Subject: Two-roller thinning head with multi-tree arms

Hello,

We build small forest harvesters and sell them through dealers, about 150 a year. We need a harvester head of our own for thinning: one that fells, delimbs, measures and crosscuts with two feed rollers, and has arms to gather several small trees before it lays them down.

Our customers work stems of 60 to 400 mm. A heavy one weighs 650 kg, and the head must hold it, lay it down and raise it upright again. We want at least 15 kN of pull at the rollers, toward the saw, and a feed speed of 4 m/s. The head should read diameter, and length to the centimetre.

The machine works between standing trees, so with its rollers open for a 400 mm stem the head may be no wider than 1.3 m. Complete with its hanging parts and crane tip it may weigh 1,050 kg. It has to turn through at least 270° under the crane.

It goes on our crane, whose last extension is a rectangular tube, 120 x 80 x 6 mm. The crane tip is part of your job, and heads hang there on a 45 mm pin. The machine gives 240 l/min at 28 MPa, and 24 V with a CAN pair.

It will live in rain, snow, sawdust and branches. The electrical parts must be sealed to IP67. If the driver presses the stop button, the head must keep its grip on the stem and the saw must stop. A broken chain must not fly at the cab.

Our dealers repair in the forest. They must be able to change bar, chain, rollers, valves and worn pivot bearings with ordinary tools, and find the bought parts at more than one source.

Regards,
Product manager, harvesters

## Design

**What the stem asks for**

The stem sets nearly everything. At 400 mm, lying on the head's face, its axis is 200 mm ahead of that face; at 60 mm it is only 30 mm ahead. Rollers, knives and saw must all serve both. The 650 kg stem weighs 6.4 kN. The oil is fixed at 240 l/min and 28 MPa, so force and speed trade against each other.

**Rollers that tighten as they pull**

For 15 kN each roller must pull 7.5 kN. I take rollers of 350 mm at half the height of their teeth. A 400 cm³ motor gives 400 x 28 / 2π = 1,780 Nm, or 1,600 Nm after losses. That is 1,600 / 0.175 = 9.1 kN each, 18.3 kN together. A 300 cm³ motor would give 13.7 kN and fail. At 109 l/min each the rollers turn at 273 rpm, which is 5.0 m/s, and the pair takes 218 l/min. The motor reaches into the drum and its own taper bearings carry it, so there is no gearbox. A 450 mm roller would make the head 400 + 2 x 450 = 1,300 mm wide, with no margin left, and would need more torque for the same pull.

I could hang the roller arms on pins parallel to the stem, like the knives. The arm cylinder, bore 50 at 18 MPa, gives at least 2.5 kNm, which on a thin stem is 10.8 kN of grip for 9.1 kN of pull. The teeth would have to do nearly everything. I turn the pins front to back instead, 540 mm apart, with the roller axes 245 mm from them toward the saw. The stem's reaction now closes the arm as it is drawn toward the saw: 9.1 kN x 0.245 m adds 2.2 kNm, and the grip rises to 4.7 / 0.236 = 20 kN. The price is feeding backward, when the same moment opens the arms.

Each drum is rolled from 15 mm plate and carries 30 toothed bars of 450 HB wear steel. Every other bar is turned end for end, which staggers the teeth. The drum runs from 15 to 250 mm ahead of the face, so it meets both the thinnest and the thickest stem at mid-height.

**A narrow spine**

When the arms close on 50 mm, the motor plates swing in beside the frame. That limits the spine to 160 mm wide, which the plates pass with 11 mm to spare. Two 20 mm sides between 15 mm face and back plates make a closed box. Its lower part is the chain-oil tank: 120 x 125 x 395 mm, 5.9 litres gross. The face plate is wear steel, since the stem slides on it; most other frame plates are S355.

**Knives**

Two upper knives overlap at different heights, one lower knife holds the butt, and a sprung top knife clears the face side. With the stem laid down it hangs in the knives. If the upper two carry it alone, each takes 3.2 kN. On a 400 mm stem the tips bear about 23° off its lowest point, so the pivot sees 3.2 x (175 + 230 tan 23°) mm = 0.87 kNm. The bore 40 cylinder at 20 MPa gives at least 1.1 kNm. While a stem is fed the knives get only 6 MPa, or 0.33 kNm, so a heavy one then needs more pressure, with more drag, or support from the rollers. That has to be worked out before release.

The blades are curved and tapered, with a rib that on the upper pair thins from 56 to 14 mm. Welding that from plate would put seams in the most stressed corner, so I have them sand cast in 42CrMo4, with 1.5° of draft, and machined bores. The edge is to be induction hardened, which isn't in the model yet.

**The saw**

The saw pivots beside the stem. The axis of a 400 mm stem is 392 mm from the pivot, and its far side 592 mm. A 670 mm bar reaches 696 mm. A 540 mm bar would reach 566 mm and leave the cut unfinished. A 19 cm³ motor drives the sprocket directly. The bar holder swings on a crossed-roller bearing rated at 2.9 kNm. A whole stem settling on the bar makes 6.4 x 0.392 = 2.5 kNm, and the 6 mm bar bends long before that. A wear-steel shield and a 50 mm catcher stand by the sprocket to stop a broken chain.

**Laying down and raising**

One box-section link runs down behind the frame to a 60 mm pin. Two tilt cylinders would load it evenly, but the second would stand where the main hose bundle enters. I use one, bore 70, offset to the knife side. Its 108 kN acts outside the bushes, so the nearer one takes 108 x 152 / 68 = 241 kN, or 80 MPa over 60 x 50 mm. That doesn't crush aluminium bronze, but this is the bush that will wear first, and its wear has to be worked out.

The cylinder's lever is 51 mm at both ends of travel and 111 mm at best, which gives 5.2 to 11.4 kNm. The upright end is the hard one. A 650 kg stem of 200 mm, held near its middle, asks for 2.3 kNm there, and one of 400 mm asks for 6.4 x 0.466 = 3.0 kNm. I estimate 1.3 kNm for the head itself. The thick stem therefore needs 4.3 kNm. A bore of 63 would give 4.2 kNm there and fall just short, and a longer lever would need a longer stroke and ears standing further out. With its 5 mm wall the tube is 80 mm across, and only 75 mm lie between the tilt ear and the plane of the cylinder's outer ear. That ear already stands on the back plate's edge and can't move out, so both of the cylinder's ears end short of the tube.

**Gathering, hanging and hoses**

The multi-tree arms stand on a hollow tower between link and rotator, and press stems down to 50 mm into a shallow vee. Rotator and swing damper are bought. A hose swivel would allow endless turning, at the cost of more seals to fail. Plain hoses allow 150° each way. Both bundles enter near the tilt axis, so their length hardly changes as the head tips.

**Valves and electronics**

The main block's valves sit on ISO 4401 faces, which several makers supply. Each feed motor has its own valve. Without current the spools centre, seated checks hold knives and arms, and the saw's own valve brakes it and, while there is oil pressure, brings the bar home. The computer sits in a milled aluminium case with a gasket squeezed by a fifth.

**Making and assembling 150**

At this number, laser-cut plate, press-brake bends and welding suit nearly all the structure. The main pivot pins are ground from quenched and tempered steel. Pivot seats are bored after welding, which calls for one fixture that holds the whole frame. Large bent plates have their edges dressed by hand.

After welding and boring come the measuring fork, the top knife, and then the driven knives. The saw unit is built on the bench, slid into its box and bolted through the deck. Arms, rollers, valves, link, multi-tree unit and rotator follow, and the hood goes on last. For service, the hood opens on four toggle latches, two bolts free the bar, and ten bolts free a roller. The pivot bushes are pressed in, so a screw puller must come with each head. It isn't in the model yet, and needs an M16 screw and nut, sleeves that stand round the bushes' flanges, and flatted discs that tilt in behind them. The tilt bush sits tightest, with about 25 kN by estimate, which asks for 0.2 x 25 x 16 = 80 Nm at the nut, within reach of an ordinary spanner.

**Check against the brief**

- Stems of 60 to 400 mm: met; rollers open to 460 mm and close to 50 mm.
- 650 kg stem, held near its middle: holding at full knife pressure, laying down and raising met by calculation, holding while feeding still open; at upright the cylinder has 5.2 kNm for the 4.3 kNm that a 400 mm one needs. Held far from its middle: to be tested; but with the stem level the lever is 104 mm, so raising it from more than 10.6 / 6.4 = 1.7 m off is missed. Would you accept that the driver first feeds the stem to near its middle?
- Pull: met toward the saw, 18.3 kN at the rollers by calculation; the knives' drag, an estimated 5 kN, comes off it, and the teeth's hold is to be tested. Backward on thin stems it is less.
- Speed: met, 5.0 m/s.
- Length: the wheel's 405 mm rim over 64 poles gives 6.3 mm steps, so resolution is met; slip is to be tested. Diameter: met, by a sensor behind each arm pin; its accuracy is to be tested.
- Width: met, 400 + 2 x 356 = 1,112 mm over the rollers' teeth at a 400 mm stem, and 1,172 mm fully open.
- Mass: 934 kg by estimate, met, to be weighed.
- Turning: met, 300°.
- Crane tube, 45 mm pin, oil, 24 V and CAN pair: met as connections. The strength and fatigue of the crane tip's welds under head and stem, (934 + 650) x 9.81 = 15.5 kN, have to be worked out.
- IP67, grip after a stop, and chain guarding: to be tested.
- Forest repair: met for bar, chain, rollers and valves. Pivot bushes are missed with ordinary tools alone, until the puller is drawn and supplied; by calculation ordinary spanners can work it, and it is to be tried on worn bushes. The saw's pressed-in swing bearing needs a puller of its own.
- More than one source: met for the main block's spool valves, bar, chain and ball bearings; to be confirmed for the other valves, motors, rotator, cylinders, crossed-roller bearing, sensors and connectors.
- Gathering: how many stems the arms hold is to be tested.

One more point stays open: no rod ties the two roller arms together. They share a valve and find the stem by themselves, so it may sit off centre. How far is still to be calculated; if knives or measuring wheel can't follow, a tie rod must be added.

design.py (build123d, millimetres) builds the pieces and their assembly, and ends with product, the parts list, where each made piece names the folder of its shop programs. Its other words: bodies: what moves as one, the first standing still; joins: how the copies of a body hold; joints: a tree, each at 0 in the pose drawn; stops: copies that meet at the end of a range; loops: pins that close a linkage; springs: their two ends; cables: drawn only; order: each copy with the way it comes from, and how far; show: about six seconds of the product at work; stands: false if it is held, hung or bolted down; mounted: what a wall, door or bench holds; part_of: the larger machine; yearly: how many are made in a year; spec: the ratings, loads, sizes and flows of such a product; drives: what moves each axis; tools: tool points with their payload. Part 1 of 6:

FILE: design.py
"""Two-roller thinning harvester head with multi-tree arms, hanging from a crane tip.

The head's own frame: x across (saw motor at +x), y along the stem from the saw box's floor, z backward from the frame's face.
The tilt link's frame is the same with the head upright. Corners are (u, v) or (u, v, radius); discs are (u, v, radius).
"""

import math
from collections import namedtuple
from functools import cache

from build123d import *


LEAN = 10  # of the rotator from plumb
TILT_POSE = 106  # from upright
SLEW_POSE = -10
UPPER_POSE = -27  # upper knives, from tip to tip
STEM_D, STEM_Z, STEM_Y = 196, -112, (89, 1750)
BRANCH_Y, BRANCH_D = 1560, (36, 12)
BRANCHES = [(-420, 1640, -600), (-240, 1700, -690), (-10, 1620, -640), (130, 1700, -760), (250, 1620, -540), (470, 1700, -680)]

# Plate stock and fits
HEAVY, PLATE, MEDIUM, LIGHT, THIN, SKIN = 15, 12, 10, 8, 6, 4
BEND = 1.7  # inside radius, in thicknesses
PLAY = 0.5  # end play at each thrust face
EDGE_BREAK = 0.3  # chamfer on the open cut edges of the large plates
FIT = 0.06  # comes off a pin's diameter
BUSH_GRIP, RING_GRIP = 0.06, 0.02  # interference of a bush, as sold, and of a bearing's ring
BUSH_CLOSES, PIN_GRIP = 0.05, 0.03  # a bronze bush is sold this much wide, and closes by it when pressed in; interference of a cylinder pin's seat
PIN, BUSH_D, BUSH_L, BUSH_FLANGE, BUSH_T = 40, 46, 30, 58, 2  # main pivots; their seats are bored H8 after welding
FLAG_ARM, FLAG_T, HUB_TUBE = 38, 8, 64
EYE_PIN, EYE_GAP, EYE_GRIP = 25, 32, 63  # cylinder pins
LUG_HIGH, LUG_HALF, LUG_R = 40, 32, 25
CLEAR = {4: 4.5, 5: 5.5, 6: 6.6, 8: 9, 10: 11, 12: 13.5, 16: 17.5}
PITCH = {3: 0.5, 4: 0.7, 5: 0.8, 6: 1, 8: 1.25, 10: 1.5, 12: 1.75, 16: 2}
TAPPED = {6: 14, 8: 18, 10: 24, 12: 22}  # depth of the thread in a post's or pin's end
CIRCLIP = {16: (15.2, 1, 1.1, 3.7), 20: (19, 1.2, 1.3, 4), 25: (23.9, 1.2, 1.3, 4.4)}  # DIN 471: groove, ring, groove's width, lug
E_CLIP = (19, 1.75, 1.8, 37.6)  # DIN 6799: groove, clip, groove's width, outside; it goes on from the side, where pliers have no room
NIPPLE, GREASE_WAY, NIPPLE_DEEP, GREASE_HOLE = 10, 9, 10, 5  # M10x1 nipple, DIN 71412
GREASE_DEPTH, TILT_GREASE, STUD_GREASE = 64, 76, 62  # each way opens between its hub's two bushes, or in its one

# Frame
DECK_Y, DECK_TOP, FLOOR_Y, FLOOR_TOP, TOP_Y, TOP_TOP = 160, 175, 842, 854, 1052, 1067
WAIST, SPINE, BACK_Z, BACK, SHOULDER, TANK_Y = 80, 20, 140, 155, 298, 578
FACE_EDGE = [(WAIST - 6, DECK_TOP), (WAIST, 580, 200), (148, 757, 60), (314, 757, 43), (314, 826, 20), (SHOULDER, FLOOR_Y)]
BACK_EDGE = [(124, DECK_TOP), (124, 690, 40), (185, 757, 30), (314, 757, 43), (314, 826, 20), (SHOULDER, FLOOR_Y, 8), (SHOULDER, TOP_Y)]
WHEEL_WINDOW = [(46, 586, 10), (56, 650, 30), (56, 822, 16)]
FLOOR_EDGE = [(110, 0, 20), (140, -8, 20), (210, -8, 20), (240, 0, 20), (SHOULDER, 0, 10), (SHOULDER, BACK_Z)]
TOP_EDGE = [(110, 0, 20), (-110, 0, 20), (-160, -8, 20), (-182, -56, 20), (-275, -66, 25), (-336, -66, 34), (-336, 5, 20), (-308, 20, 10), (-308, BACK, 6), (308, BACK, 6), (308, 10, 15),
            (280, -8, 15), (160, -8, 20)]
RIB_PATH = [(-88, 44), (-55, 44), (-34, 0), (34, 0), (55, 44), (88, 44)]
COVER_X, COVER_SCREW = (63, 92, 143), (75, 78)  # inner edge, notch, outer edge; screws across and along
HOSE_PORTS, GROMMETS = [(-85, 1024), (-42, 806)], ((36, 30), (22, 17))  # through the back plate; a grommet's hole and bore
RAM_NOTCH = (56, 87)  # lets the knife cylinders in: wide, and its foot
FILLER, OIL_OUTLET = (30, 440), (40, 215)  # chain oil
BRACKET_Y = 338
BRACKET_WEB = [(-85, 132), (-185, 62), (-185, 6), (-WAIST, 6)]
GUARD_WALL, GUARD_TOP, GUARD_ANGLE = [(-30, -66), (50, -66), (50, 66), (-55, 66)], 258, 55  # about the cylinder's pin
HOSE_GUARD, HOSE_GUARD_W = [(385, BACK), (385, 215), (350, 250), (288, 250), (288, BACK)], 72
SHOULDER_CAP, CAP_FROM = [(372, 1045), (340, TOP_TOP), (308, TOP_TOP)], 25  # over each roller cylinder's top eye

# Saw box
DECK_EDGE = [(-306, -20, 30), (-312, -94, 44), (-232, -94, 40), (-215, -60, 20), (-127, -19, 60), (-40, 0, 60), (40, 0, 60), (102, -21, 60), (180, -70, 40), (220, -112, 20), (218, -209, 20),
             (240, -250, 20), (332, -298, 20), (438, -298, 20), (502, -260, 20), (540, -172, 20), (536, -112, 20), (52, 372, 20), (-122, 372, 20), (-252, 287, 20), (-308, 158, 40), (-313, 51, 40)]
SAW_WALL = [(440, -272), (496, -234), (528, -168), (526, -110), (450, -34)]
BACK_WALL = [SAW_WALL[-1], (48, 368), (-120, 368), (-238, 262), (-276, 150)]
SAW_FLOOR = [(354, -259, 10), (390, -272, 10), (448, -272, 25), (496, -234, 25), (528, -168, 25), (526, -110, 25), (48, 368, 25), (-120, 368, 25), (-238, 262, 10), (-196, 215, 20), (-110, 198, 40), (-71, 196, 40), (275, -124, 40)]
WINDOW = (58, 100, 24)  # sawdust openings: wide, high, corner
END_PLATE = [(-91, 320, 8), (57, 320, 8), (492, -100, 20), (503, -160, 20), (502, -190, 20), (471, -246, 20), (427, -273, 12), (360, -273, 10), (297, -160, 10), (292, -134, 10),
             (-27, 174, 30), (-71, 193, 30), (-142, 193, 22), (-172, 232, 22)]
END_SCREWS = [(-129, 229), (24, 287), (190, 141), (158, 47), (324, -124), (415, -82), (426, -220)]
FLOOR_HOLES = END_SCREWS[::3]  # hold the saw floor on the router, and are covered by three of the end plate's spacers
END_HOLES = [(-76, 281, 25), (453, -154, 35)]
SPACER_D, SPACER_L, ACCESS_D, SINK = 35, 45, 30, (20, 10.5)
SHIELD, SHIELD_POSTS = [(238, -92, 10), (236, -185, 20), (287, -262, 15), (350, -258, 10), (368, -200, 10), (326, -112, 10), (280, -92, 10)], [(342, -205), (300, -124)]
CATCHER_D, CATCHER_Y = 50, (30, DECK_Y)
HOUSE_FRONT = [(198, 70), (198, -78), (226, -112), (226, -208), (246, -245), (334, -291), (385, -291)]
HOUSE_BACK = [HOUSE_FRONT[-1], (436, -291), (497, -255), (533, -171), (529, -115), (330, 84)]
ROOF_Y, ROOF_POSTS, POST_D = 284, [(225, 45), (262, -205), (495, -125), (345, 30)], 22
DUCT_WALL, DUCT_Y = [(WAIST, 0), (HOUSE_FRONT[0][0], -66)], 234

# Saw unit; 0.404 inch chain on a 670 bar with a 15 mm slot
SAW, BAR_HOME, BAR_SWING = (390, -165), 135.5, 100  # cuts a stem of 460, the rollers' opening, that lies on the frame's face
BAR_L, BAR_TAIL, BAR_T, BAR_Y, BAR_SLOT, BAR_BOLTS = 670, 26, 6, 83, 15, (104, 136)
BAR_GROOVE, BAR_OIL, TENSION = (2, 10), (112, 30), 6  # the chain's groove, its oil hole, and the bar's travel each way
HOLDER_NOSE, BAR_CLAMP = [(0, 0, 70), (112, -30, 16), (138, 0, 22), (112, 30, 16)], (70, 148, 72)  # the clamp: from, to, wide; both stay clear of that stem
SPROCKET_R, NOSE_R, CHAIN_H, CHAIN_T, CUTTER_PITCH = 42, 28, 8, 8, 41
SWING_BEARING = (100, 140, 16)  # crossed rollers, which bear the moment of a stem that settles on the bar
HOLDER_Y, HUB_D, HUB_L, HUB_LIP, HUB_PCD, HUB_SINK = 102, 170, 19, 130, 155, (10.5, 5.5)
LEVER_R, LEVER_ANGLE, LEVER_ROOT, LEVER_TIP, SAW_ANCHOR = 100, -139.5, 55, 17, (172, 170)
HOME_STOP = (25, 14)  # the post that the lever lands on: diameter, and how far in from the lever's tip
SLEEVE_D, SLEEVE_BORE, SLEEVE_FLANGE, SLEEVE_PILOT, SAW_FLANGE, SAW_PCD, CAP_PCD = 110, 70, (172, 18), 6, 28, 150, 85
SAW_SHAFT, SAW_KEY, SPROCKET_W, SAW_PORT, FEED_PORT = 25, (8, 7, 10), 12, (100, 66), (88, 33, 38)
SAW_COIL = (-85, 62)  # on the motor's own valve: its end along the bar, and its height over the deck
SLIDE, JACK = (92, 147, 26, 20), (-21, 16, 35)  # from, to, wide, thick; the tensioning screw: across, in its lug, long
LOCK_NUT, SENSOR_D = {12: (17, 4), 18: (24, 4), 27: (32, 5), 33: (41, 10)}, (12, 18)  # across flats and thick; the length sensor's and the inductive sensors' threads
HOME_SENSOR, OIL_PUMP, OIL_WAYS = 120, (385, -42), [(222, -16), (280, -172)]

# Roller arms and rollers
ARM_PIVOT, ARM_L, ARM_FLARE, ARM_HUB_R = (270, 800), 245, 17, 40
ARM_PLATE_Z, ARM_BACK_Z, ARM_LUG_S, GUARD_FROM, ARM_TOP = 25, 133, 200, 45, (SHOULDER + LUG_HIGH, 993)
ROLLER_R, DRUM_D, DRUM_WALL, ROLLER_Z, BARS = 178, 324, 15, (-250, -15), 30  # 350 at half the teeth's height
BAR_TEETH, NOTCH = 5, (14, 6)
RING_BORE, RING_SET, DISC_Z, WHEEL_PCD, WHEEL_PILOT = 196, 10, -135, 120, 80
MOTOR_SPIGOT, MOTOR_FLANGE, MOTOR_PCD, MOTOR_BODY = 160, (202, 20), 182, 156
OPENING, LEAST_STEM = 460, 50
CRANK_R, CRANK_Z, SENSOR_FOOT = 75, 168, (52, 14)
CRANK_PIN, CRANK_SLOT = (8, 3), 14  # the post's pin drives the crank by a slot, which leaves the arm its play: diameter and room at each face

# Knives. Rows: angle on the arc, rib's width, rib's thickness, blade's thickness
Knife = namedtuple("Knife", "centre radius rows high hub heel heel_discs heel_side bevel")
KNIFE_HUB_R, DRAFT, EDGE_LAND, BEVEL_HIGH = 37, 1.5, 1.5, 17
UPPER_PIVOT, UPPER_Y, UPPER_ANCHOR, UPPER_RANGE = (175, 30), (862, 960), (-153, BACK_Z - LUG_HIGH), (-68.5, 36.5)
UPPER = Knife((-190, -185), 200, [(45, 66, 56, 24), (33, 68, 44, 22), (21, 64, 30, 20), (9, 60, 23, 19), (-3, 56, 21, 18), (-15, 52, 20, 18), (-27, 48, 19, 17), (-39, 44, 18, 17),
                                  (-51, 39, 17, 16), (-63, 34, 16, 16), (-75, 28, 15, 15), (-87, 23, 14, 14)], 84, (-89.5, 5.5), (82, 105), [(0, 0, 30), (82, 0, 24)], -1, 24)
LOWER_PIVOT, LOWER_Y, LOWER_ANCHOR, LOWER_RANGE = (-262, -46), 248, (-138, 261), (-62, 39.5)  # it closes on a stem of 50
LOWER = Knife((270, 48), 231, [(190, 66, 58, 26), (202, 74, 44, 24), (214, 72, 31, 22), (226, 68, 25, 20), (238, 64, 23, 19), (250, 60, 22, 18), (262, 55, 20, 18), (274, 47, 19, 17),
                               (286, 37, 17, 16), (298, 28, 15, 15), (310, 21, 13, 13)], 84, (-87.5, 70.5), (89, 161), [(0, 0, 33), (89, 0, 27), (56, 48, 25), (4, 36, 28)], 1, 214)
KEEPER_ANGLE, KEEPER_L, KEEPER_HEAD = 75, 92, (60, 48, 11)
TOP_PIVOT, TOP_HUB, TOP_LAND, TOP_RANGE, TOP_R = (-300, -30), (32, 40), 2, (-6, 2.5), 175
TOP_ROWS = [(90, 46, 114), (103, 45, 106), (116, 42, 98), (129, 38, 90), (142, 32, 82)]  # angle, foot's width, blade's height
TOP_FOOT, TOP_BLADE, TOP_BEVEL_HIGH, STUD_HEAD = 16, 15, 15, (60, 42)
TOP_ARM, TOP_SPRING, TOP_STOP, STOP_PEG, STOP_HOLE, TOP_SENSOR, SPRING_POCKET, LEAD_HOLE = (20, 38), 58, 100, 12, 29, -214, 3, (-100, 118)
KNIFE_REST = (140, 40, 5)  # takes the branches' push off the top knife's stud
KNIFE_STOP = (80, 30, 4)  # takes the stem's blows behind the blade; the peg only holds the spring
KNIFE_SPRING, WHEEL_SPRING = (32, 6, 74, 88, 7), (44, 4, 100, 185, 11)  # outside, wire, fitted, free, working coils
SPIGOT = (34, 8)  # centres each end of the wheel's spring

# Measuring wheel
FORK_PIVOT, WHEEL_ARM, WHEEL_R, WHEEL_TEETH, GULLET = (615, 51), 85, 64.5, 36, 9
FORK_HALF, FORK_HUB, FORK_WEB, FORK_SPRING, FORK_RANGE, FORK_STOP = 36.5, 32, 46, 175, (-6, 10), (48, 76)  # the wheel gives way to behind the frame's face
AXLE, WHEEL_BEARING, WHEEL_HUB, RIM_W, POLE_RING = 20, (20, 42, 12), 56, 14, (68, 11)  # 6004

# Tilt link
TILT_PIVOT, TILT_RANGE, TILT_BASE, TILT_ROD = (583, 266), (0, 125), (474, 286), (990, 445)
LINK_X, LINK_HALF, LINK_BACK, LINK_TOP, NOSE_Y, ROTATOR_Z, TILT_X = 22, 50, 498, 1235, 1165, 105, -77
NOSE_D, NOSE_FLAT, NOSE_PCD, NOSE_SINK, PILOT = 176, 72, 124, (26, 6), (149.8, 4)
LINK_FOOT, LINK_SLANT, LINK_THROAT = 52, 42, (1104, 380)
SIDE_FROM, FOOT_SPAN = 72, (20, 170)  # along the slant: the sides end short of the ears, and two plates inside them carry on to the hub
TILT_PIN, TILT_BUSH, HUB_X, EAR_R, EAR_FOOT = 60, (70, 50, 80), (-16, 98), 52, (475, 700)
LINK_VENT = (1185, 300)  # under the side box: holds the link's side on the router, and vents the link as it is welded shut
TILT_STOP, TILT_FLAG_ARM, ROD_SLEEVE = (90, 125, 20), 48, 70  # the upright stop along the slant: from, to, thick
DOUBLER = [(-58, 0), (-80, 44, 4), (82, 44, 4), (60, 0), (82, -44, 4), (-80, -44, 4)]  # about the rod's stud
OUTER_EAR_X, INNER_EAR_X = -124, -58
BASE_EAR = [(400, BACK), (640, BACK), (512, 252, 12), (512, 324, 38), (442, 324, 38)]  # ends short of the tilt cylinder's tube
BOX_HALF, BOX_FLOOR, BOX_LID, BOX_STAYS, STAY_D = 144, [(1112, 496), (1084, 452), (1172, 205), (1222, 205)], [(1230, 215), (1230, 496), (1118, 496)], [(1218, 470), (1218, 330)], 16
RAIL_D, RAIL_PATH = 20, [(1232, 235), (1268, 385), (1262, 512)]
BOX_WINDOW = [(1218, 456, 4), (1246, 442, 4), (1248, 384, 3)]
HOOK_D, HOOK_HALF, HOOK_Y, HOOK_OUT = 12, 32, 1206, 50
LID_GAP = 8
BAND_AT, BAND_W, BUNDLE_D, SLEEVE = (-124, 988, 564), 24, 98, (54, 70, 180)
SHACKLE = (-BUNDLE_D / 2 - 16, 0, 38)
TRUNK_AT, CLAMP_POST = (190, 660, 285), (207, 25, 60)  # the bundle's clamp on the frame; the z, diameter and length of its post on the tilt ear

# Hood, valves and computer
ROD_NOTCH = (56, 60)  # for the tilt cylinder's rod
HOOD_Y, HOOD_BACK, HOOD_CORNER, LATCH_Y, LATCH_SCREW, LATCH_PIN = (786, 1056), 370, 32, (860, 995), (196, 29), (218, 13.5)
CROWN_PATH, CROWN_HALF, CROWN_SCREWS, RIM = [(1064.5, 165), (1098, 280), (1064.5, 352)], 120, [(1072, 235), (1072, 262)], 22
APRON, APRON_X = [(668, 160), (714, 160), (714, 240, 25), (776, 240, 25), (776, 160), (HOOD_Y[0], 160), (HOOD_Y[0], 310), (815, 310), (815, 366), (640, 366, 10), (640, 240, 10)], -132
BLOCK_AT, BLOCK, GALLERY = (-45, 905), (390, 140, 75), (25, 17, 55)  # gallery: bore, offset, depth
BLOCK_SCREWS, BLOCK_SINK, MAIN_PORTS = [(x, y) for x in (-140, 138) for y in (-58, 58)], (18, 7), [(166, -24), (166, 24)]
GRAB_PORTS, SAW_PORTS = (66.5, 14, 8), (166, 27, 18)  # from both galleries to the valves of the multi-tree unit and the saw: place, thread, way
# base: the height of the sandwich valve under it; p and t: the port's place, and how far its way slants along and across the block, within 10 degrees of square so that the drill starts true
Valve = namedtuple("Valve", "at wide long high base coil screw screws pins p t work port_d thread way way_at")
SMALL_VALVE = Valve((-164, -117, -70, -23), 46, 70, 50, 40, 44, (5, 90), [(15.5, -21.5), (16.25, 19)], [(16.25, 11.5)], (10.4, 0, 3, -9), (-10.4, 0, -3, 9), (0, 8.75), 6, 14, 8, 0)  # ISO 4401 size 03
LARGE_VALVE = Valve((35, 107), 68, 96, 62, 0, 58, (6, 60), [(23, -27), (23, 27)], [], (-16.7, 0, -3, -9), (9.5, 23.8, 6, -7), (-1.6, 10.3), 11, 27, 15, -4.5)  # ISO 4401 size 05, one for each feed motor
PORT_DEEP, PLUG, FILLER_PLUG, MAIN_PORT, MAIN_WAY, SCREW_IN, VALVE_PIN, SANDWICH_COIL = 22, 27, 22, 33, 22, 12, (4, 5), 50
# ISO 9974 ports: each stud's captive soft ring seals on a spot face. By thread: pitch, stud's length, spot face, hexagon
PORTS, SPOT = {10: (1, 8, 15, 14), 14: (1.5, 12, 20, 19), 27: (2, 16, 33, 32), 33: (2, 18, 41, 41)}, 1
OILER = 10  # the chain oil's elbow, M10x1
ELBOWS = {OILER: (20, 18), SMALL_VALVE.thread: (26, 22), LARGE_VALVE.thread: (62, 26), MAIN_PORT: (34, 30)}  # rise and reach
CASE_AT, CASE, POCKET, LEDGE, LID = (222, 954), (128, 184, 40), (112, 130, 28), (110, 34), (128, 156, 6)
GASKET, GASKET_SEAT = (4, 1.5), 1.2  # wide and thick; its seat's depth squeezes it by a fifth
BOARD, BOARD_HOLES, CASE_SCREWS, LID_SCREWS = (106, 124, 1.6), (96, 116), (90, 168), (110, 146)
SOCKET, SOCKET_L, PLUG_L, LID_SOCKETS = 27, (8, 22, 34), 45, [(-30, 46), (36, 2), (36, 46)]  # its thread; behind the panel, to the thread's end, to the nose; coils, sensors, supply

# Multi-tree unit, about the rotator's axis
TOWER_TOP, TOWER_D, WING_Y, WING_T = 1372, 170, 1340, 20
TOWER_BORE, TOWER_SEAT = 146, (150, 6)  # the hollow bar's own bore, and a seat at each end for the pilots
WING_EDGE, WING_WINDOW = [(66, -100, 10), (245, -100, 42), (245, -13, 42), (190, -13, 8), (195, 245, 25), (80, 250, 15), (80, 323)], ((128, 120), (60, 130, 20))
SADDLE, SADDLE_Z, SADDLE_H = (46, 15), -99, 160  # a shallow vee that stands behind both fingers and keeps a stem upright: half its width, and its angle
GRAB_PIVOT, GRAB_ANGLE, GRAB_L, GRAB_HUB, GRAB_GAP, GRAB_LOW, GRAB_RANGE = (203, -55), -61.5, 182, 54, 86, 70, 80  # shut, they clamp a stem of 50
GRAB_HEEL, GRAB_ANCHOR, GRAB_WEB, WEB_NOTCH = (62, 116), (165, 215), (70, 146, -8), (112, 29)  # the notch passes the wing plate
FINGER, FINGER_TAIL, FINGER_RANGE = [(0, 0, 26), (81, -39, 22), (152, -128, 8)], 50, 50
COIL, COIL_LEGS, SMALL_BUSH = (44, 5), [(24.6, -41), (-36, 6)], {20: (23, 20), 25: (28, 25), 45: (50, 40)}
COWL_PATH, COWL_Z, COWL_HIP = [(80, 10), (80, 46), (38, 110), (-38, 110), (-80, 46), (-80, 10)], (130, 323), 262
COWL_END = [(-38, COWL_Z[1]), (55, COWL_Z[1]), (111, COWL_HIP + 0.5)]
COWL_SCREWS, COWL_NOTCH, GRAB_VALVE = (-25, 25), (215, (40, 40, 8)), [(0, 175), (0, 265)]
COWL_CHEEK, CHEEK_BOLTS = [(-38, 272, 6), (42, 272, 6), (42, COWL_Z[1], 2), (-38, COWL_Z[1], 2)], [(0, 298), (26, 298)]  # into the wing plate's edge, and through the cowl

# Rotator, swing link and crane tip; crane eye 45 mm
EYE_Y, STATOR_TOP, STATOR_D, SWING_L, SWING_PIN, BRAKE_PITCH = 1635, 1555, 200, 190, 45, 16
DISC_SPRING, CRANE_DISC = (90, 46, 3.5, 4), (128, 5)  # DIN 2093 B 90: outside, bore, thick, fitted height; 6 free, so it presses with 15 kN
BOOM_ANGLE, BOOM, BOOM_AT, BOOM_L = 154, (120, 80, 6), (-135, 128), 640
COLLAR_AT, BOOM_CAPS, BOOM_PINS, BOOM_PIN_D, BOOM_CAP, CAP_HOLES = 78, [(150, 22), (222, 22)], [(-95, 120), (-103, 62)], 45, (60, 20), (6, 42, 6)
HOSE_ARM_ANGLE, HOSE_ARM, HOSE_ARM_AT, HOSE_ARM_L = 157, (30, 80, 4), (-255, 16), 725
CRANE_CHEEK = [(64, -62, 62), (64, 50, 60), (-30, 146, 40), (-112, 188, 20), (-160, 196, 15), (-190, 150, 15), (-197, 52, 5), (-258, 39, 10), (-353, 80, 8), (-384, 69, 5), (-361, 37, 8),
               (-246, -15, 10), (-142, 22, 10), (-62, 4, 10), (-62, -62, 58)]
HOSE_ARM_BOLTS, HOSE_ARM_HOLE, CHEEK_WEB = (210, 296), (380, 12), ((-246, 11), 20, 72)  # the web: start, angle, length
CHEEK_SLOTS = [(-122, 164, BOOM_ANGLE, 40), (-174, 105, 90, 40), (-315, 42, HOSE_ARM_ANGLE, 70)]
BULKHEAD_AT, BULKHEAD_ANGLE, BULKHEAD_PORTS = (-932, 212), -36, [(-42, 16), (0, -17), (42, 16)]
BULKHEAD_HALF, BULKHEAD_DROP, BULKHEAD_SOCKET, UNION_L = 66, 9, (0, 22), 45
BULKHEAD_CHEEK = [(-29, 125, 8), (12, 104, 8), (44, 40, 8), (6, -34, 8), (25, -57, 8), (-12, -84, 8), (-83, -91, 8), (-83, -40, 8), (-29, -34, 8)]

# Cylinders: each ends its stroke just past its joint's range, before anything but a stop meets
Ram = namedtuple("Ram", "bore rod tube pin eye wide neck closed stroke")
TILT_RAM = Ram(70, 36, 80, 45, 68, 36, 42, 343, 198)
ARM_RAM = Ram(50, 28, 60, EYE_PIN, 46, 30, 35, 290, 102)
KNIFE_RAM = Ram(40, 25, 50, EYE_PIN, 44, 30, 35, 264, 131)
LOWER_RAM = KNIFE_RAM._replace(closed=258, stroke=139)
SAW_RAM = Ram(32, 16, 40, 16, 28, 18, 22, 312, 157)
GRAB_RAM = Ram(32, 20, 42, EYE_PIN, 42, 24, 28, 231, 81)
SAW_COLLAR, GRAB_COLLAR = 20, 18


# ---------------------------------------------------------------- sketches and features that the pieces share

def polar(r, angle, about=(0, 0)):
    return (about[0] + r * math.cos(math.radians(angle)), about[1] + r * math.sin(math.radians(angle)))


def turn_about(point, angle, about):
    return polar(math.dist(point, about), math.degrees(math.atan2(point[1] - about[1], point[0] - about[0])) + angle, about)


def circle_of(d, count, start=0, about=(0, 0)):
    return [polar(d / 2, start + 360 * k / count, about) for k in range(count)]


def corners_of(size):
    return [(u * size[0] / 2, v * size[1] / 2) for u in (-1, 1) for v in (-1, 1)]


def both(u, v):
    return [(u, v), (-u, v)]


def shifted(points, by):
    return [(u + by[0], v + by[1]) for u, v in points]


def symmetric(half):
    return [*half, *[(-c[0], *c[1:]) for c in reversed(half)]]


def rounded(corners, closed):
    """Lines and arcs through the corners."""
    spots, count, marks = [Vector(*c[:2]) for c in corners], len(corners), []
    for k, here in enumerate(spots):
        radius = corners[k][2] if len(corners[k]) > 2 and (closed or 0 < k < count - 1) else 0
        if not radius:
            marks.append((here, None, here))
            continue
        back, on = (spots[k - 1] - here).normalized(), (spots[(k + 1) % count] - here).normalized()
        half = math.radians(back.get_angle(on)) / 2
        leg = radius / math.tan(half)
        marks.append((here + back * leg, here + (back + on).normalized() * (radius / math.sin(half) - radius), here + on * leg))
    edges = []
    for k, (start, middle, end) in enumerate(marks):
        if middle is not None:
            edges.append(Edge.make_three_point_arc(start, middle, end))
        if (closed or k < count - 1) and (marks[(k + 1) % count][0] - end).length > 1e-6:
            edges.append(Edge.make_line(end, marks[(k + 1) % count][0]))
    return edges


def filled(edges, plane):
    face = Face(Wire(edges))
    with BuildSketch(plane) as sketch:
        add(face if face.normal_at().Z > 0 else -face)
    return sketch.sketch


def outline(corners, plane=Plane.XY):
    return filled(rounded(corners, True), plane)


def lobes(discs, plane=Plane.XY):
    """The outline of a belt laid anticlockwise round the discs."""
    normals = []
    for a, b in zip(discs, discs[1:] + discs[:1]):
        normals.append(math.degrees(math.atan2(b[1] - a[1], b[0] - a[0]) - math.acos((a[2] - b[2]) / math.dist(a[:2], b[:2]))))
    edges = []
    for k, disc in enumerate(discs):
        came, after = normals[k - 1], discs[(k + 1) % len(discs)]
        turn = (normals[k] - came + 30) % 360 - 30
        if disc[2]:
            edges.append(Edge.make_three_point_arc(*(polar(disc[2], came + turn * f, disc) for f in (0, 0.5, 1))))
        edges.append(Edge.make_line(polar(disc[2], normals[k], disc), polar(after[2], normals[k], after)))
    return filled(edges, plane)


def strip(path, t, plane=Plane.XY, radius=None):
    """The section of a bent plate: path is one face, and the metal lies to its left."""
    spots = [Vector(*p[:2]) for p in path]
    ways = [(b - a).normalized() for a, b in zip(spots, spots[1:])]
    radius, near, far = radius or round(BEND * t), [], []
    for spot, came, goes in zip(spots, ways[:1] + ways, ways + ways[-1:]):
        left = came.cross(goes).Z > 0
        across = Vector(-came.Y - goes.Y, came.X + goes.X) * (t / (1 + came.dot(goes)))
        near.append((spot.X, spot.Y, radius + t * left))
        far.append((spot.X + across.X, spot.Y + across.Y, radius + t * (not left)))
    ends = [Edge.make_line(near[k][:2], far[k][:2]) for k in (0, -1)]
    return filled(rounded(near, False) + rounded(far, False) + ends, plane)


def facet(path, k):
    """The plane of a bent plate's k-th flat: x runs along the path, y along the bends, and the metal lies at -z."""
    way = (Vector(*path[k + 1][:2]) - Vector(*path[k][:2])).normalized()
    return Plane((*path[k][:2], 0), x_dir=way, z_dir=(way.Y, -way.X, 0))


def window(at, size, plane=Plane.XY):
    with BuildSketch(plane) as sketch:
        with Locations(at):
            RectangleRounded(*size)
    return sketch.sketch


def holes(d, spots, top=0, depth=None):
    """Holes from the level top downward; without a depth, through all."""
    with Locations(*[(*spot[:2], top) for spot in spots]):
        if depth is None:
            Hole(d / 2)
        else:
            Cylinder(d / 2, depth, align=(Align.CENTER, Align.CENTER, Align.MAX), mode=Mode.SUBTRACT)


def rod(d, start, end, mode=Mode.ADD):
    way = Vector(end) - Vector(start)
    with Locations(Plane(start, z_dir=way)):
        Cylinder(d / 2, way.length, align=(Align.CENTER, Align.CENTER, Align.MIN), mode=mode)


def drilled(d, start, way, depth):
    """A blind hole that ends in the drill's point; a wide one is drilled flat."""
    revolve(outline([(0, -3), (d / 2, -3), (d / 2, depth), (0, depth + 0.3 * d * (d <= 25))], Plane(Plane(start, z_dir=way).location * Plane.XZ.location)), Axis(start, way), mode=Mode.SUBTRACT)


def tapped(d, start, way, depth, pitch=None):
    """A blind thread, with the tap drill running on beyond it."""
    pitch = pitch or PITCH[d]
    drilled(d - pitch, start, way, depth + 3 * pitch)
    rod(d, start, Vector(start) + Vector(way) * depth, Mode.SUBTRACT)


def block(x, y, z, mode=Mode.ADD):
    with Locations((sum(x) / 2, sum(y) / 2, sum(z) / 2)):
        Box(abs(x[1] - x[0]), abs(y[1] - y[0]), abs(z[1] - z[0]), mode=mode)


def hexagon(flats, low, high, mode=Mode.ADD, plane=Plane.XY):
    extrude(outline(circle_of(flats / math.cos(math.pi / 6), 6), plane.offset(low)), high - low, mode=mode)


def turned(profile, mode=Mode.ADD):
    """A round body about Z from its half section (radius, height)."""
    revolve(outline(profile, Plane.XZ), Axis.Z, mode=mode)


def plate(shape, t, *bores):
    """A flat plate; each bore is (diameter, places)."""
    with BuildPart() as piece:
        extrude(shape, t)
        for d, spots in bores:
            holes(d, spots)
    return piece.part


def bent(path, t, length):
    with BuildPart() as piece:
        extrude(strip(path, t), length)
    return piece.part


def ring(bore, d, length, edge=0.5):
    a, b = bore / 2, d / 2
    with BuildPart() as piece:
        if edge:
            turned([(a + edge, 0), (b - edge, 0), (b, edge), (b, length - edge), (b - edge, length), (a + edge, length), (a, length - edge), (a, edge)])
        else:
            turned([(a, 0), (b, 0), (b, length), (a, length)])
    return piece.part


def post(d, length, thread=0):
    with BuildPart() as piece:
        turned([(0, 0), (d / 2 - 0.5, 0), (d / 2, 0.5), (d / 2, length - 0.5), (d / 2 - 0.5, length), (0, length)])
        if thread:
            tapped(thread, (0, 0, length), (0, 0, -1), TAPPED[thread])
    return piece.part


def box_tube(section, length):
    high, wide, wall = section
    with BuildPart() as piece:
        with BuildSketch(Plane.YZ):
            RectangleRounded(high, wide, 2 * wall)
            RectangleRounded(high - 2 * wall, wide - 2 * wall, wall, mode=Mode.SUBTRACT)
        extrude(amount=length)
    return piece.part


def bent_rod(d, points, radius):
    with BuildPart() as piece:
        with BuildLine() as path:
            FilletPolyline(*points, radius=radius)
        with BuildSketch(Plane(points[0], z_dir=Vector(points[1]) - Vector(points[0]))):
            Circle(d / 2)
        sweep(path=path.wire())
    return piece.part


def grooved(d, at, clip=None):
    """The end of a pin's half section, from its circlip groove at that height."""
    groove, _, wide, _ = clip or CIRCLIP[d]
    r = (d - FIT) / 2
    return [(r, at), (groove / 2, at), (groove / 2, at + wide), (r, at + wide), (r, at + 4), (r - 1, at + 5), (0, at + 5)]


def headed_pin(d, grip, seat=0, clip=None):
    """The head lies under z = 0. A seat of that length is pressed into the first lug, so that the pin turns only in its bush."""
    head, r, tight = d / 2 + 4, (d - FIT) / 2, (d + PIN_GRIP) / 2
    with BuildPart() as piece:
        turned([(0, -4), (head - 1, -4), (head, -3), (head, 0), *([(tight, 0), (tight, seat - 1), (r, seat)] if seat else [(r, 0)]), *grooved(d, grip, clip)])
    return piece.part


def eye_stud(ram, collar, shank):
    """Welded into a plate by its shank; the cylinder's eye turns on it."""
    r, c = (ram.pin - FIT) / 2, ram.pin / 2 + 6
    with BuildPart() as piece:
        turned([(0, -shank), (r - 1, -shank), (r, 1 - shank), (r, 0), (c, 0), (c, collar - PLAY), (r, collar - PLAY), *grooved(ram.pin, collar + ram.wide + PLAY)])
    return piece.part


def grease_way(end=0, way=1, depth=GREASE_DEPTH):
    """From a nipple in the end at that height to the bushes."""
    drilled(GREASE_WAY, (0, 0, end), (0, 0, way), depth + GREASE_HOLE - 2)
    rod(NIPPLE, (0, 0, end), (0, 0, end + way * NIPPLE_DEEP), Mode.SUBTRACT)
    rod(GREASE_HOLE, (0, 0, end + way * depth), (0, PIN, end + way * depth), Mode.SUBTRACT)


def flag_pin(span, far=False, d=PIN, grease=GREASE_DEPTH):
    """A main pivot pin; its flag is welded on at z = 0. It is greased from that end, or from the far one."""
    r, length = (d - FIT) / 2, span + FLAG_T
    with BuildPart() as piece:
        turned([(0, 0), (r - 1, 0), (r, 1), (r, length - 2), (r - 1, length), (0, length)])
        if grease:
            grease_way(length * far, -1 if far else 1, grease)
    return piece.part


def pin_flag(d, arm):
    return plate(lobes([(0, 0, d / 2 + FLAG_T), (arm, 0, 14)]), FLAG_T, (d + 0.2, [(0, 0)]), (CLEAR[12], [(arm, 0)]))


def on_slant(across, along):
    """A place in (y, z) by the slant of the upright link's foot."""
    return polar(along, LINK_SLANT, polar(across, LINK_SLANT + 90, TILT_PIVOT))


# ---------------------------------------------------------------- frame

HEEL_T = 2 * HEAVY + EYE_GAP
UPPER_HEEL = polar(UPPER.heel[0], UPPER.heel[1] + UPPER_POSE, UPPER_PIVOT)
ARM_FLAGS = both(ARM_PIVOT[0] - FLAG_ARM, ARM_PIVOT[1])
KNIFE_FLAGS = both(UPPER_PIVOT[0] - FLAG_ARM, UPPER_PIVOT[1])
EAR_X = (HUB_X[0] - BUSH_T - PLAY - HEAVY, HUB_X[1] + BUSH_T + PLAY)
TILT_FLAG, BASE_FLAG = polar(TILT_FLAG_ARM, -90, TILT_PIVOT), polar(TILT_FLAG_ARM, -90, TILT_BASE)
FORK_STOP_AT = polar(*FORK_STOP, FORK_PIVOT)
KEEPER_SCREW = polar(KEEPER_L, KEEPER_ANGLE, LOWER_PIVOT)
SAW_SCREWS = circle_of(SAW_PCD, 4, BAR_HOME + 45, SAW)
LEVER_SIDE = BAR_HOME + LEVER_ANGLE - math.degrees(math.acos((LEVER_ROOT - LEVER_TIP) / LEVER_R))  # the way that the lever's flank faces at home
HOME_AT = polar(HOME_STOP[1], LEVER_SIDE - 90, polar(LEVER_TIP + HOME_STOP[0] / 2, LEVER_SIDE, polar(LEVER_R, BAR_HOME + LEVER_ANGLE, SAW)))
PUMP_SCREWS = shifted(both(28, 0), OIL_PUMP)
SENSOR_SCREWS = [(s * ARM_PIVOT[0] + u, ARM_PIVOT[1] + 40) for s in (1, -1) for u in (-15, 15)]
STOP_AT = polar(TOP_STOP, TOP_RANGE[0] + math.degrees((STOP_HOLE - STOP_PEG) / 2 / TOP_STOP), TOP_PIVOT)
SEAT_Z = TOP_PIVOT[1] + TOP_ARM[0] - SPRING_POCKET + KNIFE_SPRING[2]
TOP_KNIFE_Y = TOP_TOP + PLAY + BUSH_T + TOP_LAND
CATCHER = tuple(facet(SAW_WALL, 0).from_local_coords((-CATCHER_D / 2, 0, -LIGHT / 2)))[:2]  # on the saw wall's edge


def make_face_plate():
    with BuildPart() as piece:
        extrude(outline(symmetric(FACE_EDGE)), HEAVY)
        extrude(outline(symmetric(WHEEL_WINDOW)), HEAVY, mode=Mode.SUBTRACT)
        holes(PIN, both(*ARM_PIVOT))
        holes(12, ARM_FLAGS)
    return piece.part


def make_back_plate():
    return plate(outline(symmetric(BACK_EDGE)), HEAVY, (PIN, both(*ARM_PIVOT)), (GROMMETS[0][0], HOSE_PORTS[:1]), (GROMMETS[1][0], HOSE_PORTS[1:]),
                 (12, [(0, FORK_PIVOT[0] + FORK_SPRING)]), (FILLER_PLUG, [FILLER]), (SMALL_VALVE.thread, [OIL_OUTLET]),
                 (10, shifted(BLOCK_SCREWS, BLOCK_AT)), (6, shifted(corners_of(CASE_SCREWS), CASE_AT) + SENSOR_SCREWS))


@cache
def make_spine_side():
    edge = [(DECK_TOP, HEAVY), (FLOOR_Y, HEAVY), (FLOOR_Y, BACK_Z), (DECK_TOP, BACK_Z)]
    return plate(outline(edge), SPINE, (AXLE, [FORK_PIVOT, FORK_STOP_AT]))


def make_tank_lid():  # the spine below it holds the chain oil
    return plate(outline(symmetric([(WAIST - SPINE, HEAVY), (WAIST - SPINE, BACK_Z)])), LIGHT)


@cache
def make_pivot_pad():
    return plate(lobes([(0, 0, 40), (-105, 0, 10)]), MEDIUM, (PIN, [(0, 0)]), (CLEAR[12], [(-FLAG_ARM, 0)]))


def make_shoulder_floor():
    return plate(outline(symmetric(FLOOR_EDGE)), PLATE, (PIN, both(*UPPER_PIVOT)), (38, [UPPER_HEEL, UPPER_ANCHOR]))


def make_shoulder_top():
    access = [(-u, v) for u, v in (UPPER_HEEL, UPPER_ANCHOR)]
    return plate(outline(TOP_EDGE), HEAVY, (PIN, [*both(*UPPER_PIVOT), TOP_PIVOT]), (38, access), (12, KNIFE_FLAGS), (STOP_PEG, [STOP_AT]), (GROMMETS[1][0], [LEAD_HOLE]))


def make_knife_rest():
    return plate(window((0, 0), KNIFE_REST), SKIN)


def make_knife_stop():
    return plate(window((0, 0), KNIFE_STOP), SPINE)


@cache
def make_shoulder_side():
    (wide, foot), edge = RAM_NOTCH, [(FLOOR_TOP, BACK_Z), (FLOOR_TOP, HEAVY), (TOP_Y, HEAVY), (TOP_Y, BACK_Z)]
    for y in reversed(UPPER_Y):
        middle = y + HEEL_T / 2
        edge += [(middle + wide / 2, BACK_Z), (middle + wide / 2, foot, 24), (middle - wide / 2, foot, 24), (middle - wide / 2, BACK_Z)]
    return plate(outline(edge), PLATE)


def make_knife_rib():
    length = TOP_Y - FLOOR_TOP
    with BuildPart() as piece:
        extrude(strip(RIB_PATH, THIN), length)
        for u, v in corners_of((2 * COVER_SCREW[0], 2 * COVER_SCREW[1])):
            rod(6, (u, 30, length / 2 + v), (u, 60, length / 2 + v), Mode.SUBTRACT)
    return piece.part


@cache
def make_shoulder_cap():
    return bent(SHOULDER_CAP, THIN, BACK - CAP_FROM)


@cache
def make_pocket_cover():
    inner, notch, outer = COVER_X
    half = (TOP_Y - FLOOR_TOP) / 2 - 5
    edge = [(inner, -half, 5), (notch, -half, 5), (notch, 4, 8), (outer, 4, 8), (outer, half, 8), (inner, half, 5)]
    return plate(outline(edge), SKIN, (CLEAR[6], [(COVER_SCREW[0], v * COVER_SCREW[1]) for v in (-1, 1)]))


@cache
def make_cylinder_lug():
    return plate(lobes([(0, 0, LUG_R), (-LUG_HALF, -LUG_HIGH, 0), (LUG_HALF, -LUG_HIGH, 0)]), HEAVY, (EYE_PIN, [(0, 0)]))


@cache
def make_latch_hook():
    return plate(outline([(0, 5), (7, 5), (7, 0, 2), (18, 0, 3), (18, 10, 3), (13, HEAVY), (0, HEAVY)]), 20)


def make_knife_bracket():
    return plate(lobes([(*LOWER_PIVOT, 42), (-WAIST, 0, 0), (-WAIST, BACK_Z, 0), (-135, BACK_Z, 0)]), HEAVY, (PIN, [LOWER_PIVOT]))


def make_bracket_web():
    return bent(BRACKET_WEB, LIGHT, BRACKET_Y - DECK_TOP)


def make_cylinder_guard():
    return bent(GUARD_WALL, MEDIUM, GUARD_TOP - DECK_TOP)


def make_hose_guard():
    return bent(HOSE_GUARD, SKIN, HOSE_GUARD_W)


def make_hose_guard_cheek():
    return plate(outline([HOSE_GUARD[0], *[(*c, 11) for c in HOSE_GUARD[1:-1]], HOSE_GUARD[-1]]), SKIN)


@cache
def make_tilt_ear():
    """Its horn carries the stop that the upright link lands on."""
    start, end, t = TILT_STOP
    with BuildPart() as piece:
        extrude(lobes([(*TILT_PIVOT, EAR_R), *[(y, BACK, 0) for y in EAR_FOOT]]), HEAVY)
        extrude(outline([(EAR_FOOT[1], BACK), on_slant(-LINK_FOOT - t, end), on_slant(-LINK_FOOT - t, 0)]), HEAVY)
        holes(TILT_PIN, [TILT_PIVOT])
        holes(12, [TILT_FLAG])
    return piece.part


def make_tilt_stop():
    start, end, t = TILT_STOP
    return plate(outline([(start, EAR_X[0]), (end, EAR_X[0]), (end, EAR_X[1] + HEAVY), (start, EAR_X[1] + HEAVY)]), t)


def make_outer_ear():
    return plate(outline(BASE_EAR), HEAVY, (TILT_RAM.pin, [TILT_BASE]), (12, [BASE_FLAG]))


def make_inner_ear():
    return plate(outline(BASE_EAR), HEAVY, (TILT_RAM.pin, [TILT_BASE]))


def make_tilt_spacer():
    return ring(TILT_RAM.pin + 0.3, 60, TILT_X - TILT_RAM.wide / 2 - 1 - OUTER_EAR_X - HEAVY)


# ---------------------------------------------------------------- saw box

def make_saw_deck():
    return plate(outline(DECK_EDGE), HEAVY, (SLEEVE_D + 0.2, [SAW]), (PIN, [LOWER_PIVOT]), (SAW_RAM.pin, [SAW_ANCHOR]), (CLEAR[10], SAW_SCREWS),
                 (12, [KEEPER_SCREW]), (18, [polar(HOME_SENSOR, BAR_HOME, SAW)]), (6, PUMP_SCREWS), (GROMMETS[1][0], OIL_WAYS))


def make_saw_floor():
    return plate(outline(SAW_FLOOR), MEDIUM, (ACCESS_D, [SAW]), (END_HOLES[1][2], [END_HOLES[1][:2]]), (CLEAR[6], FLOOR_HOLES))


def make_saw_wall():
    with BuildPart() as piece:
        extrude(strip(SAW_WALL, LIGHT), DECK_Y - MEDIUM)
        for high in (48, 102):
            extrude(window((36.5, high), (26, 38, 10), facet(SAW_WALL, 1)), -LIGHT, mode=Mode.SUBTRACT)
    return piece.part


def make_back_wall():
    high = DECK_Y - MEDIUM
    with BuildPart() as piece:
        extrude(strip(BACK_WALL, LIGHT), high)
        for k, places in ((0, (70, 175, 280, 385, 490)), (1, (84,)), (2, (80,))):
            for along in places:
                extrude(window((along, high / 2), WINDOW, facet(BACK_WALL, k)), -LIGHT, mode=Mode.SUBTRACT)
        end = math.dist(*BACK_WALL[-2:])
        extrude(outline([(end, 15), (end, high), (42, high)], facet(BACK_WALL, 3)), -LIGHT, mode=Mode.SUBTRACT)  # runs out as a gusset
    return piece.part


def make_end_plate():
    with BuildPart() as piece:
        extrude(outline(END_PLATE), HEAVY)
        holes(CLEAR[10], END_SCREWS)
        holes(SINK[0], END_SCREWS, HEAVY, SINK[1])
        holes(ACCESS_D, [SAW])
        for *spot, d in END_HOLES:
            holes(d, [spot])
    return piece.part


@cache
def make_plate_spacer():
    return post(SPACER_D, SPACER_L, 10)


def make_chain_shield():
    return plate(outline(SHIELD), THIN)


def make_chain_catcher():
    return post(CATCHER_D, CATCHER_Y[1] - CATCHER_Y[0])


def make_home_stop():
    return post(HOME_STOP[0], DECK_Y - HOLDER_Y + PLATE)


def make_house_front():
    return bent(HOUSE_FRONT, THIN, ROOF_Y - DECK_TOP)


def make_house_back():
    return bent(HOUSE_BACK, THIN, ROOF_Y - DECK_TOP)


def make_house_roof():
    return plate(outline([(*c, 16) for c in HOUSE_FRONT[:-1] + HOUSE_BACK[1:]]), THIN, (CLEAR[10], ROOF_POSTS))


@cache
def make_roof_post():
    return post(POST_D, ROOF_Y - DECK_TOP, 10)


def make_duct_wall():
    return plate(outline([(0, 0), (math.dist(*DUCT_WALL) - 4, 0), (math.dist(*DUCT_WALL) - 4, DUCT_Y - DECK_TOP), (0, DUCT_Y - DECK_TOP)]), THIN)


def make_duct_roof():
    return plate(outline([*DUCT_WALL, (DUCT_WALL[1][0], 70), (135, BACK_Z), (WAIST, BACK_Z)]), THIN)


# ---------------------------------------------------------------- saw unit; z runs from the deck toward the end plate, x along the bar

BEARING_TOP = HOLDER_Y + SWING_BEARING[2]
LEVER = polar(LEVER_R, LEVER_ANGLE)
NOSE = BAR_TAIL + BAR_L - NOSE_R
HUB_SCREWS, CAP_SCREWS = circle_of(HUB_PCD, 8, 22.5), circle_of(CAP_PCD, 8, 22.5)
GUIDE_L, JACK_TIP = PLATE + SKIN + BAR_T - PLAY, math.sqrt((HUB_D / 2) ** 2 - (JACK[0] + 3.4) ** 2)


def make_saw_sleeve():
    """Carries the swing bearing outside and the motor inside; z = 0 is the deck's underside."""
    (flange, t), seat, end = SLEEVE_FLANGE, DECK_Y - BEARING_TOP, DECK_Y - HOLDER_Y - 0.1
    r, bore, body = (SWING_BEARING[0] + RING_GRIP) / 2, SLEEVE_BORE / 2, SLEEVE_D / 2
    with BuildPart() as piece:
        turned([(bore + 1, -SLEEVE_PILOT), (body - 1, -SLEEVE_PILOT), (body, 1 - SLEEVE_PILOT), (body, 0), (flange / 2, 0), (flange / 2, t - 1), (flange / 2 - 1, t), (body, t),
                (body, seat - 1), (body - 1, seat), (r, seat), (r, end - 1), (r - 1, end), (bore, end), (bore, 1 - SLEEVE_PILOT)])
        holes(10, circle_of(SAW_PCD, 4, 45))
        for spot in CAP_SCREWS:
            tapped(6, (*spot, end), (0, 0, -1), TAPPED[6])
    return piece.part


def make_bearing_cap():
    with BuildPart() as piece:
        add(ring(SLEEVE_BORE, SLEEVE_D, THIN, 0))
        holes(CLEAR[6], CAP_SCREWS)
    return piece.part


def make_swing_hub():
    """z = 0 lies on the bar holder."""
    r, deep = (SWING_BEARING[1] - RING_GRIP) / 2, SWING_BEARING[2]
    with BuildPart() as piece:
        turned([(HUB_LIP / 2, -HUB_L), (HUB_D / 2 - 1, -HUB_L), (HUB_D / 2, 1 - HUB_L), (HUB_D / 2, -1), (HUB_D / 2 - 1, 0), (r + 0.5, 0), (r, -0.5), (r, -deep), (HUB_LIP / 2, -deep)])
        holes(CLEAR[6], HUB_SCREWS)
        holes(HUB_SINK[0], HUB_SCREWS, HUB_SINK[1] - HUB_L, HUB_SINK[1])
    return piece.part

def make_bar_holder():
    first, last = BAR_BOLTS
    with BuildPart() as piece:
        rod(HUB_D, (0, 0, 0), (0, 0, PLATE))
        extrude(lobes(HOLDER_NOSE), PLATE)
        extrude(lobes([(0, 0, LEVER_ROOT), (*LEVER, LEVER_TIP)]), PLATE)
        holes(HUB_LIP, [(0, 0)])
        holes(6, HUB_SCREWS)
        holes(SAW_RAM.pin, [LEVER])
        holes(OILER, [BAR_OIL])
        extrude(window(((first + last) / 2, 0), (last - first + BAR_SLOT + 2 * TENSION, BAR_SLOT + 0.1, 7)), PLATE, mode=Mode.SUBTRACT)  # the guides slide in it as the chain is tensioned
    return piece.part


def clamp_plate(t, hole):
    start, end, wide = BAR_CLAMP
    return plate(window(((start + end) / 2, 0), (end - start, wide, 10)), t, (hole, [(along, 0) for along in BAR_BOLTS]))


@cache
def make_bar_guide():
    """Fills the bar's 15 mm slot and the holder's, round a bolt."""
    return ring(12.3, BAR_SLOT - 0.1, GUIDE_L, 0.3)


def make_bar_pad():
    with BuildPart() as piece:
        add(clamp_plate(SKIN, BAR_SLOT + 0.2))
        extrude(window(BAR_OIL, (6 + 2 * TENSION, 6, 2)), SKIN, mode=Mode.SUBTRACT)  # lets the oil through wherever the bar is set
    return piece.part


def make_bar_clamp():
    return clamp_plate(LIGHT, CLEAR[12])


def make_tension_slide():
    """Its screw bears on the swing hub, and is turned by a long key along the swung-out bar."""
    (start, end, wide, t), (across, lug, _) = SLIDE, JACK
    with BuildPart() as piece:
        extrude(outline([(start, across - 9, 3), (start + lug, across - 9, 3), (start + lug, -wide / 2), (end, -wide / 2, 6), (end, wide / 2, 6), (start, wide / 2, 6)]), t)
        holes(12, [(along, 0) for along in BAR_BOLTS])
        rod(8, (start, across, t / 2), (start + lug, across, t / 2), Mode.SUBTRACT)
    return piece.part


@cache
def make_saw_stud():
    return eye_stud(SAW_RAM, SAW_COLLAR, PLATE - 2)


def make_sprocket_washer():
    return ring(CLEAR[8], 36, 5)


def make_saw_motor():
    """Bent-axis piston motor, with the valves that run it, brake it and feed the bar built in; z = 0 is its flange's face."""
    nose, (end, over) = DECK_TOP - HOLDER_Y, SAW_COIL
    with BuildPart() as piece:
        rod(86, (0, 0, -6), (54, 0, -71))
        rod(66, (50, 0, -66), (60, 0, -78))
        block((-90, 90), (-90, 90), (0, 90), Mode.SUBTRACT)
        extrude(window((0, 0), (132, 132, 14), Plane.XY.offset(-SAW_FLANGE)), SAW_FLANGE)
        rod(SLEEVE_BORE - 0.1, (0, 0, 0), (0, 0, nose - 3))
        block((end + 40, 10), (-40, 40), (-over - 20, -SAW_FLANGE))
        rod(36, (end, 0, -over), (end + 40, 0, -over))  # coil
        for v in (-1, 1):
            rod(28, (50, 16 * v, -SAW_PORT[1]), (SAW_PORT[0], 16 * v, -SAW_PORT[1]))  # main ports
            rod(14, (20, FEED_PORT[1] * v, -FEED_PORT[2]), (FEED_PORT[0], FEED_PORT[1] * v, -FEED_PORT[2]))  # ports for the bar's cylinder
        rod(SAW_SHAFT + 10.2, (0, 0, 20), (0, 0, nose), Mode.SUBTRACT)
        holes(CLEAR[10], circle_of(SAW_PCD, 4, 45))
    return piece.part


SPROCKET_Z = DECK_TOP - BAR_Y - SPROCKET_W / 2


def make_saw_shaft():
    end = SPROCKET_Z + SPROCKET_W - 0.5
    with BuildPart() as piece:
        rod(SAW_SHAFT + 10, (0, 0, 20.5), (0, 0, SPROCKET_Z))
        rod(SAW_SHAFT - 0.02, (0, 0, SPROCKET_Z), (0, 0, end))
        block((0, SAW_SHAFT / 2 + 3), (-SAW_KEY[0] / 2, SAW_KEY[0] / 2), (SPROCKET_Z, SPROCKET_Z + SAW_KEY[2]))  # its key, DIN 6885
        rod(8, (0, 0, end - 22), (0, 0, end), Mode.SUBTRACT)
    return piece.part


def make_drive_sprocket():
    with BuildPart() as piece:
        turned([(SAW_SHAFT / 2, 0), (SPROCKET_R - 0.3, 0), (SPROCKET_R - 0.3, SPROCKET_W), (SAW_SHAFT / 2, SPROCKET_W)])
        with Locations((0, 0, SPROCKET_W / 2)), PolarLocations(SPROCKET_R, 13):
            Box(18, 14, 2.6, mode=Mode.SUBTRACT)  # pockets for the drive links
        block((0, SAW_SHAFT / 2 + 3.3), (-SAW_KEY[0] / 2 - 0.02, SAW_KEY[0] / 2 + 0.02), (0, SPROCKET_W), Mode.SUBTRACT)
    return piece.part


def chain_path(more):
    return lobes([(0, 0, SPROCKET_R + more), (NOSE, 0, NOSE_R + more)])


def make_guide_bar():
    with BuildPart() as piece:
        extrude(chain_path(-0.1), BAR_T)
        block((-50, BAR_TAIL), (-50, 50), (0, BAR_T), Mode.SUBTRACT)
        holes(2 * (SPROCKET_R + TENSION + 1), [(0, 0)])
        extrude((chain_path(1) - chain_path(-BAR_GROOVE[1])).moved(Pos(0, 0, (BAR_T - BAR_GROOVE[0]) / 2)), BAR_GROOVE[0], mode=Mode.SUBTRACT)
        holes(4, [(BAR_OIL[0], v * BAR_OIL[1]) for v in (-1, 1)])
        extrude(window((BAR_BOLTS[1] + BAR_SLOT / 2 - 42, 0), (84, BAR_SLOT, BAR_SLOT / 2 - 0.05)), BAR_T, mode=Mode.SUBTRACT)
        holes(6, circle_of(26, 5, 0, (NOSE, 0)), BAR_T, 0.5)  # rivets of the nose wheel
    return piece.part


def make_saw_chain():
    slope = math.asin((SPROCKET_R - NOSE_R) / NOSE)
    with BuildPart() as piece:
        extrude(chain_path(CHAIN_H), CHAIN_T)
        for v in (-1, 1):
            for k in range(1, int(NOSE / CUTTER_PITCH)):  # cutters, left and right in turn
                u, edge = k * CUTTER_PITCH, SPROCKET_R + CHAIN_H - k * CUTTER_PITCH * math.tan(slope)
                tooth = [(u - 9 * v, v * (edge - 2)), (u + 9 * v, v * (edge - 2)), (u + 9 * v, v * (edge + 3)), (u - 9 * v, v * (edge + 6))]
                extrude(outline(tooth, Plane.XY.offset(k % 2 * CHAIN_T / 2)), CHAIN_T / 2)
        extrude(chain_path(0), CHAIN_T, mode=Mode.SUBTRACT)
    return piece.part


def make_oil_pump():
    with BuildPart() as piece:
        extrude(window((0, 0), (72, 30, 6)), 6)
        rod(34, (0, 0, 6), (0, 0, 70))
        hexagon(19, 70, 82)
        holes(CLEAR[6], both(28, 0))
    return piece.part


# ---------------------------------------------------------------- roller arms and rollers; the arm hangs along -y from its pivot

MOTOR_AT = (0, -ARM_L)
ARM_R = ARM_HUB_R + ARM_L * math.sin(math.radians(ARM_FLARE))
ARM_EYE = polar(ARM_LUG_S, ARM_FLARE - 90, polar(ARM_HUB_R + LUG_HIGH, ARM_FLARE))
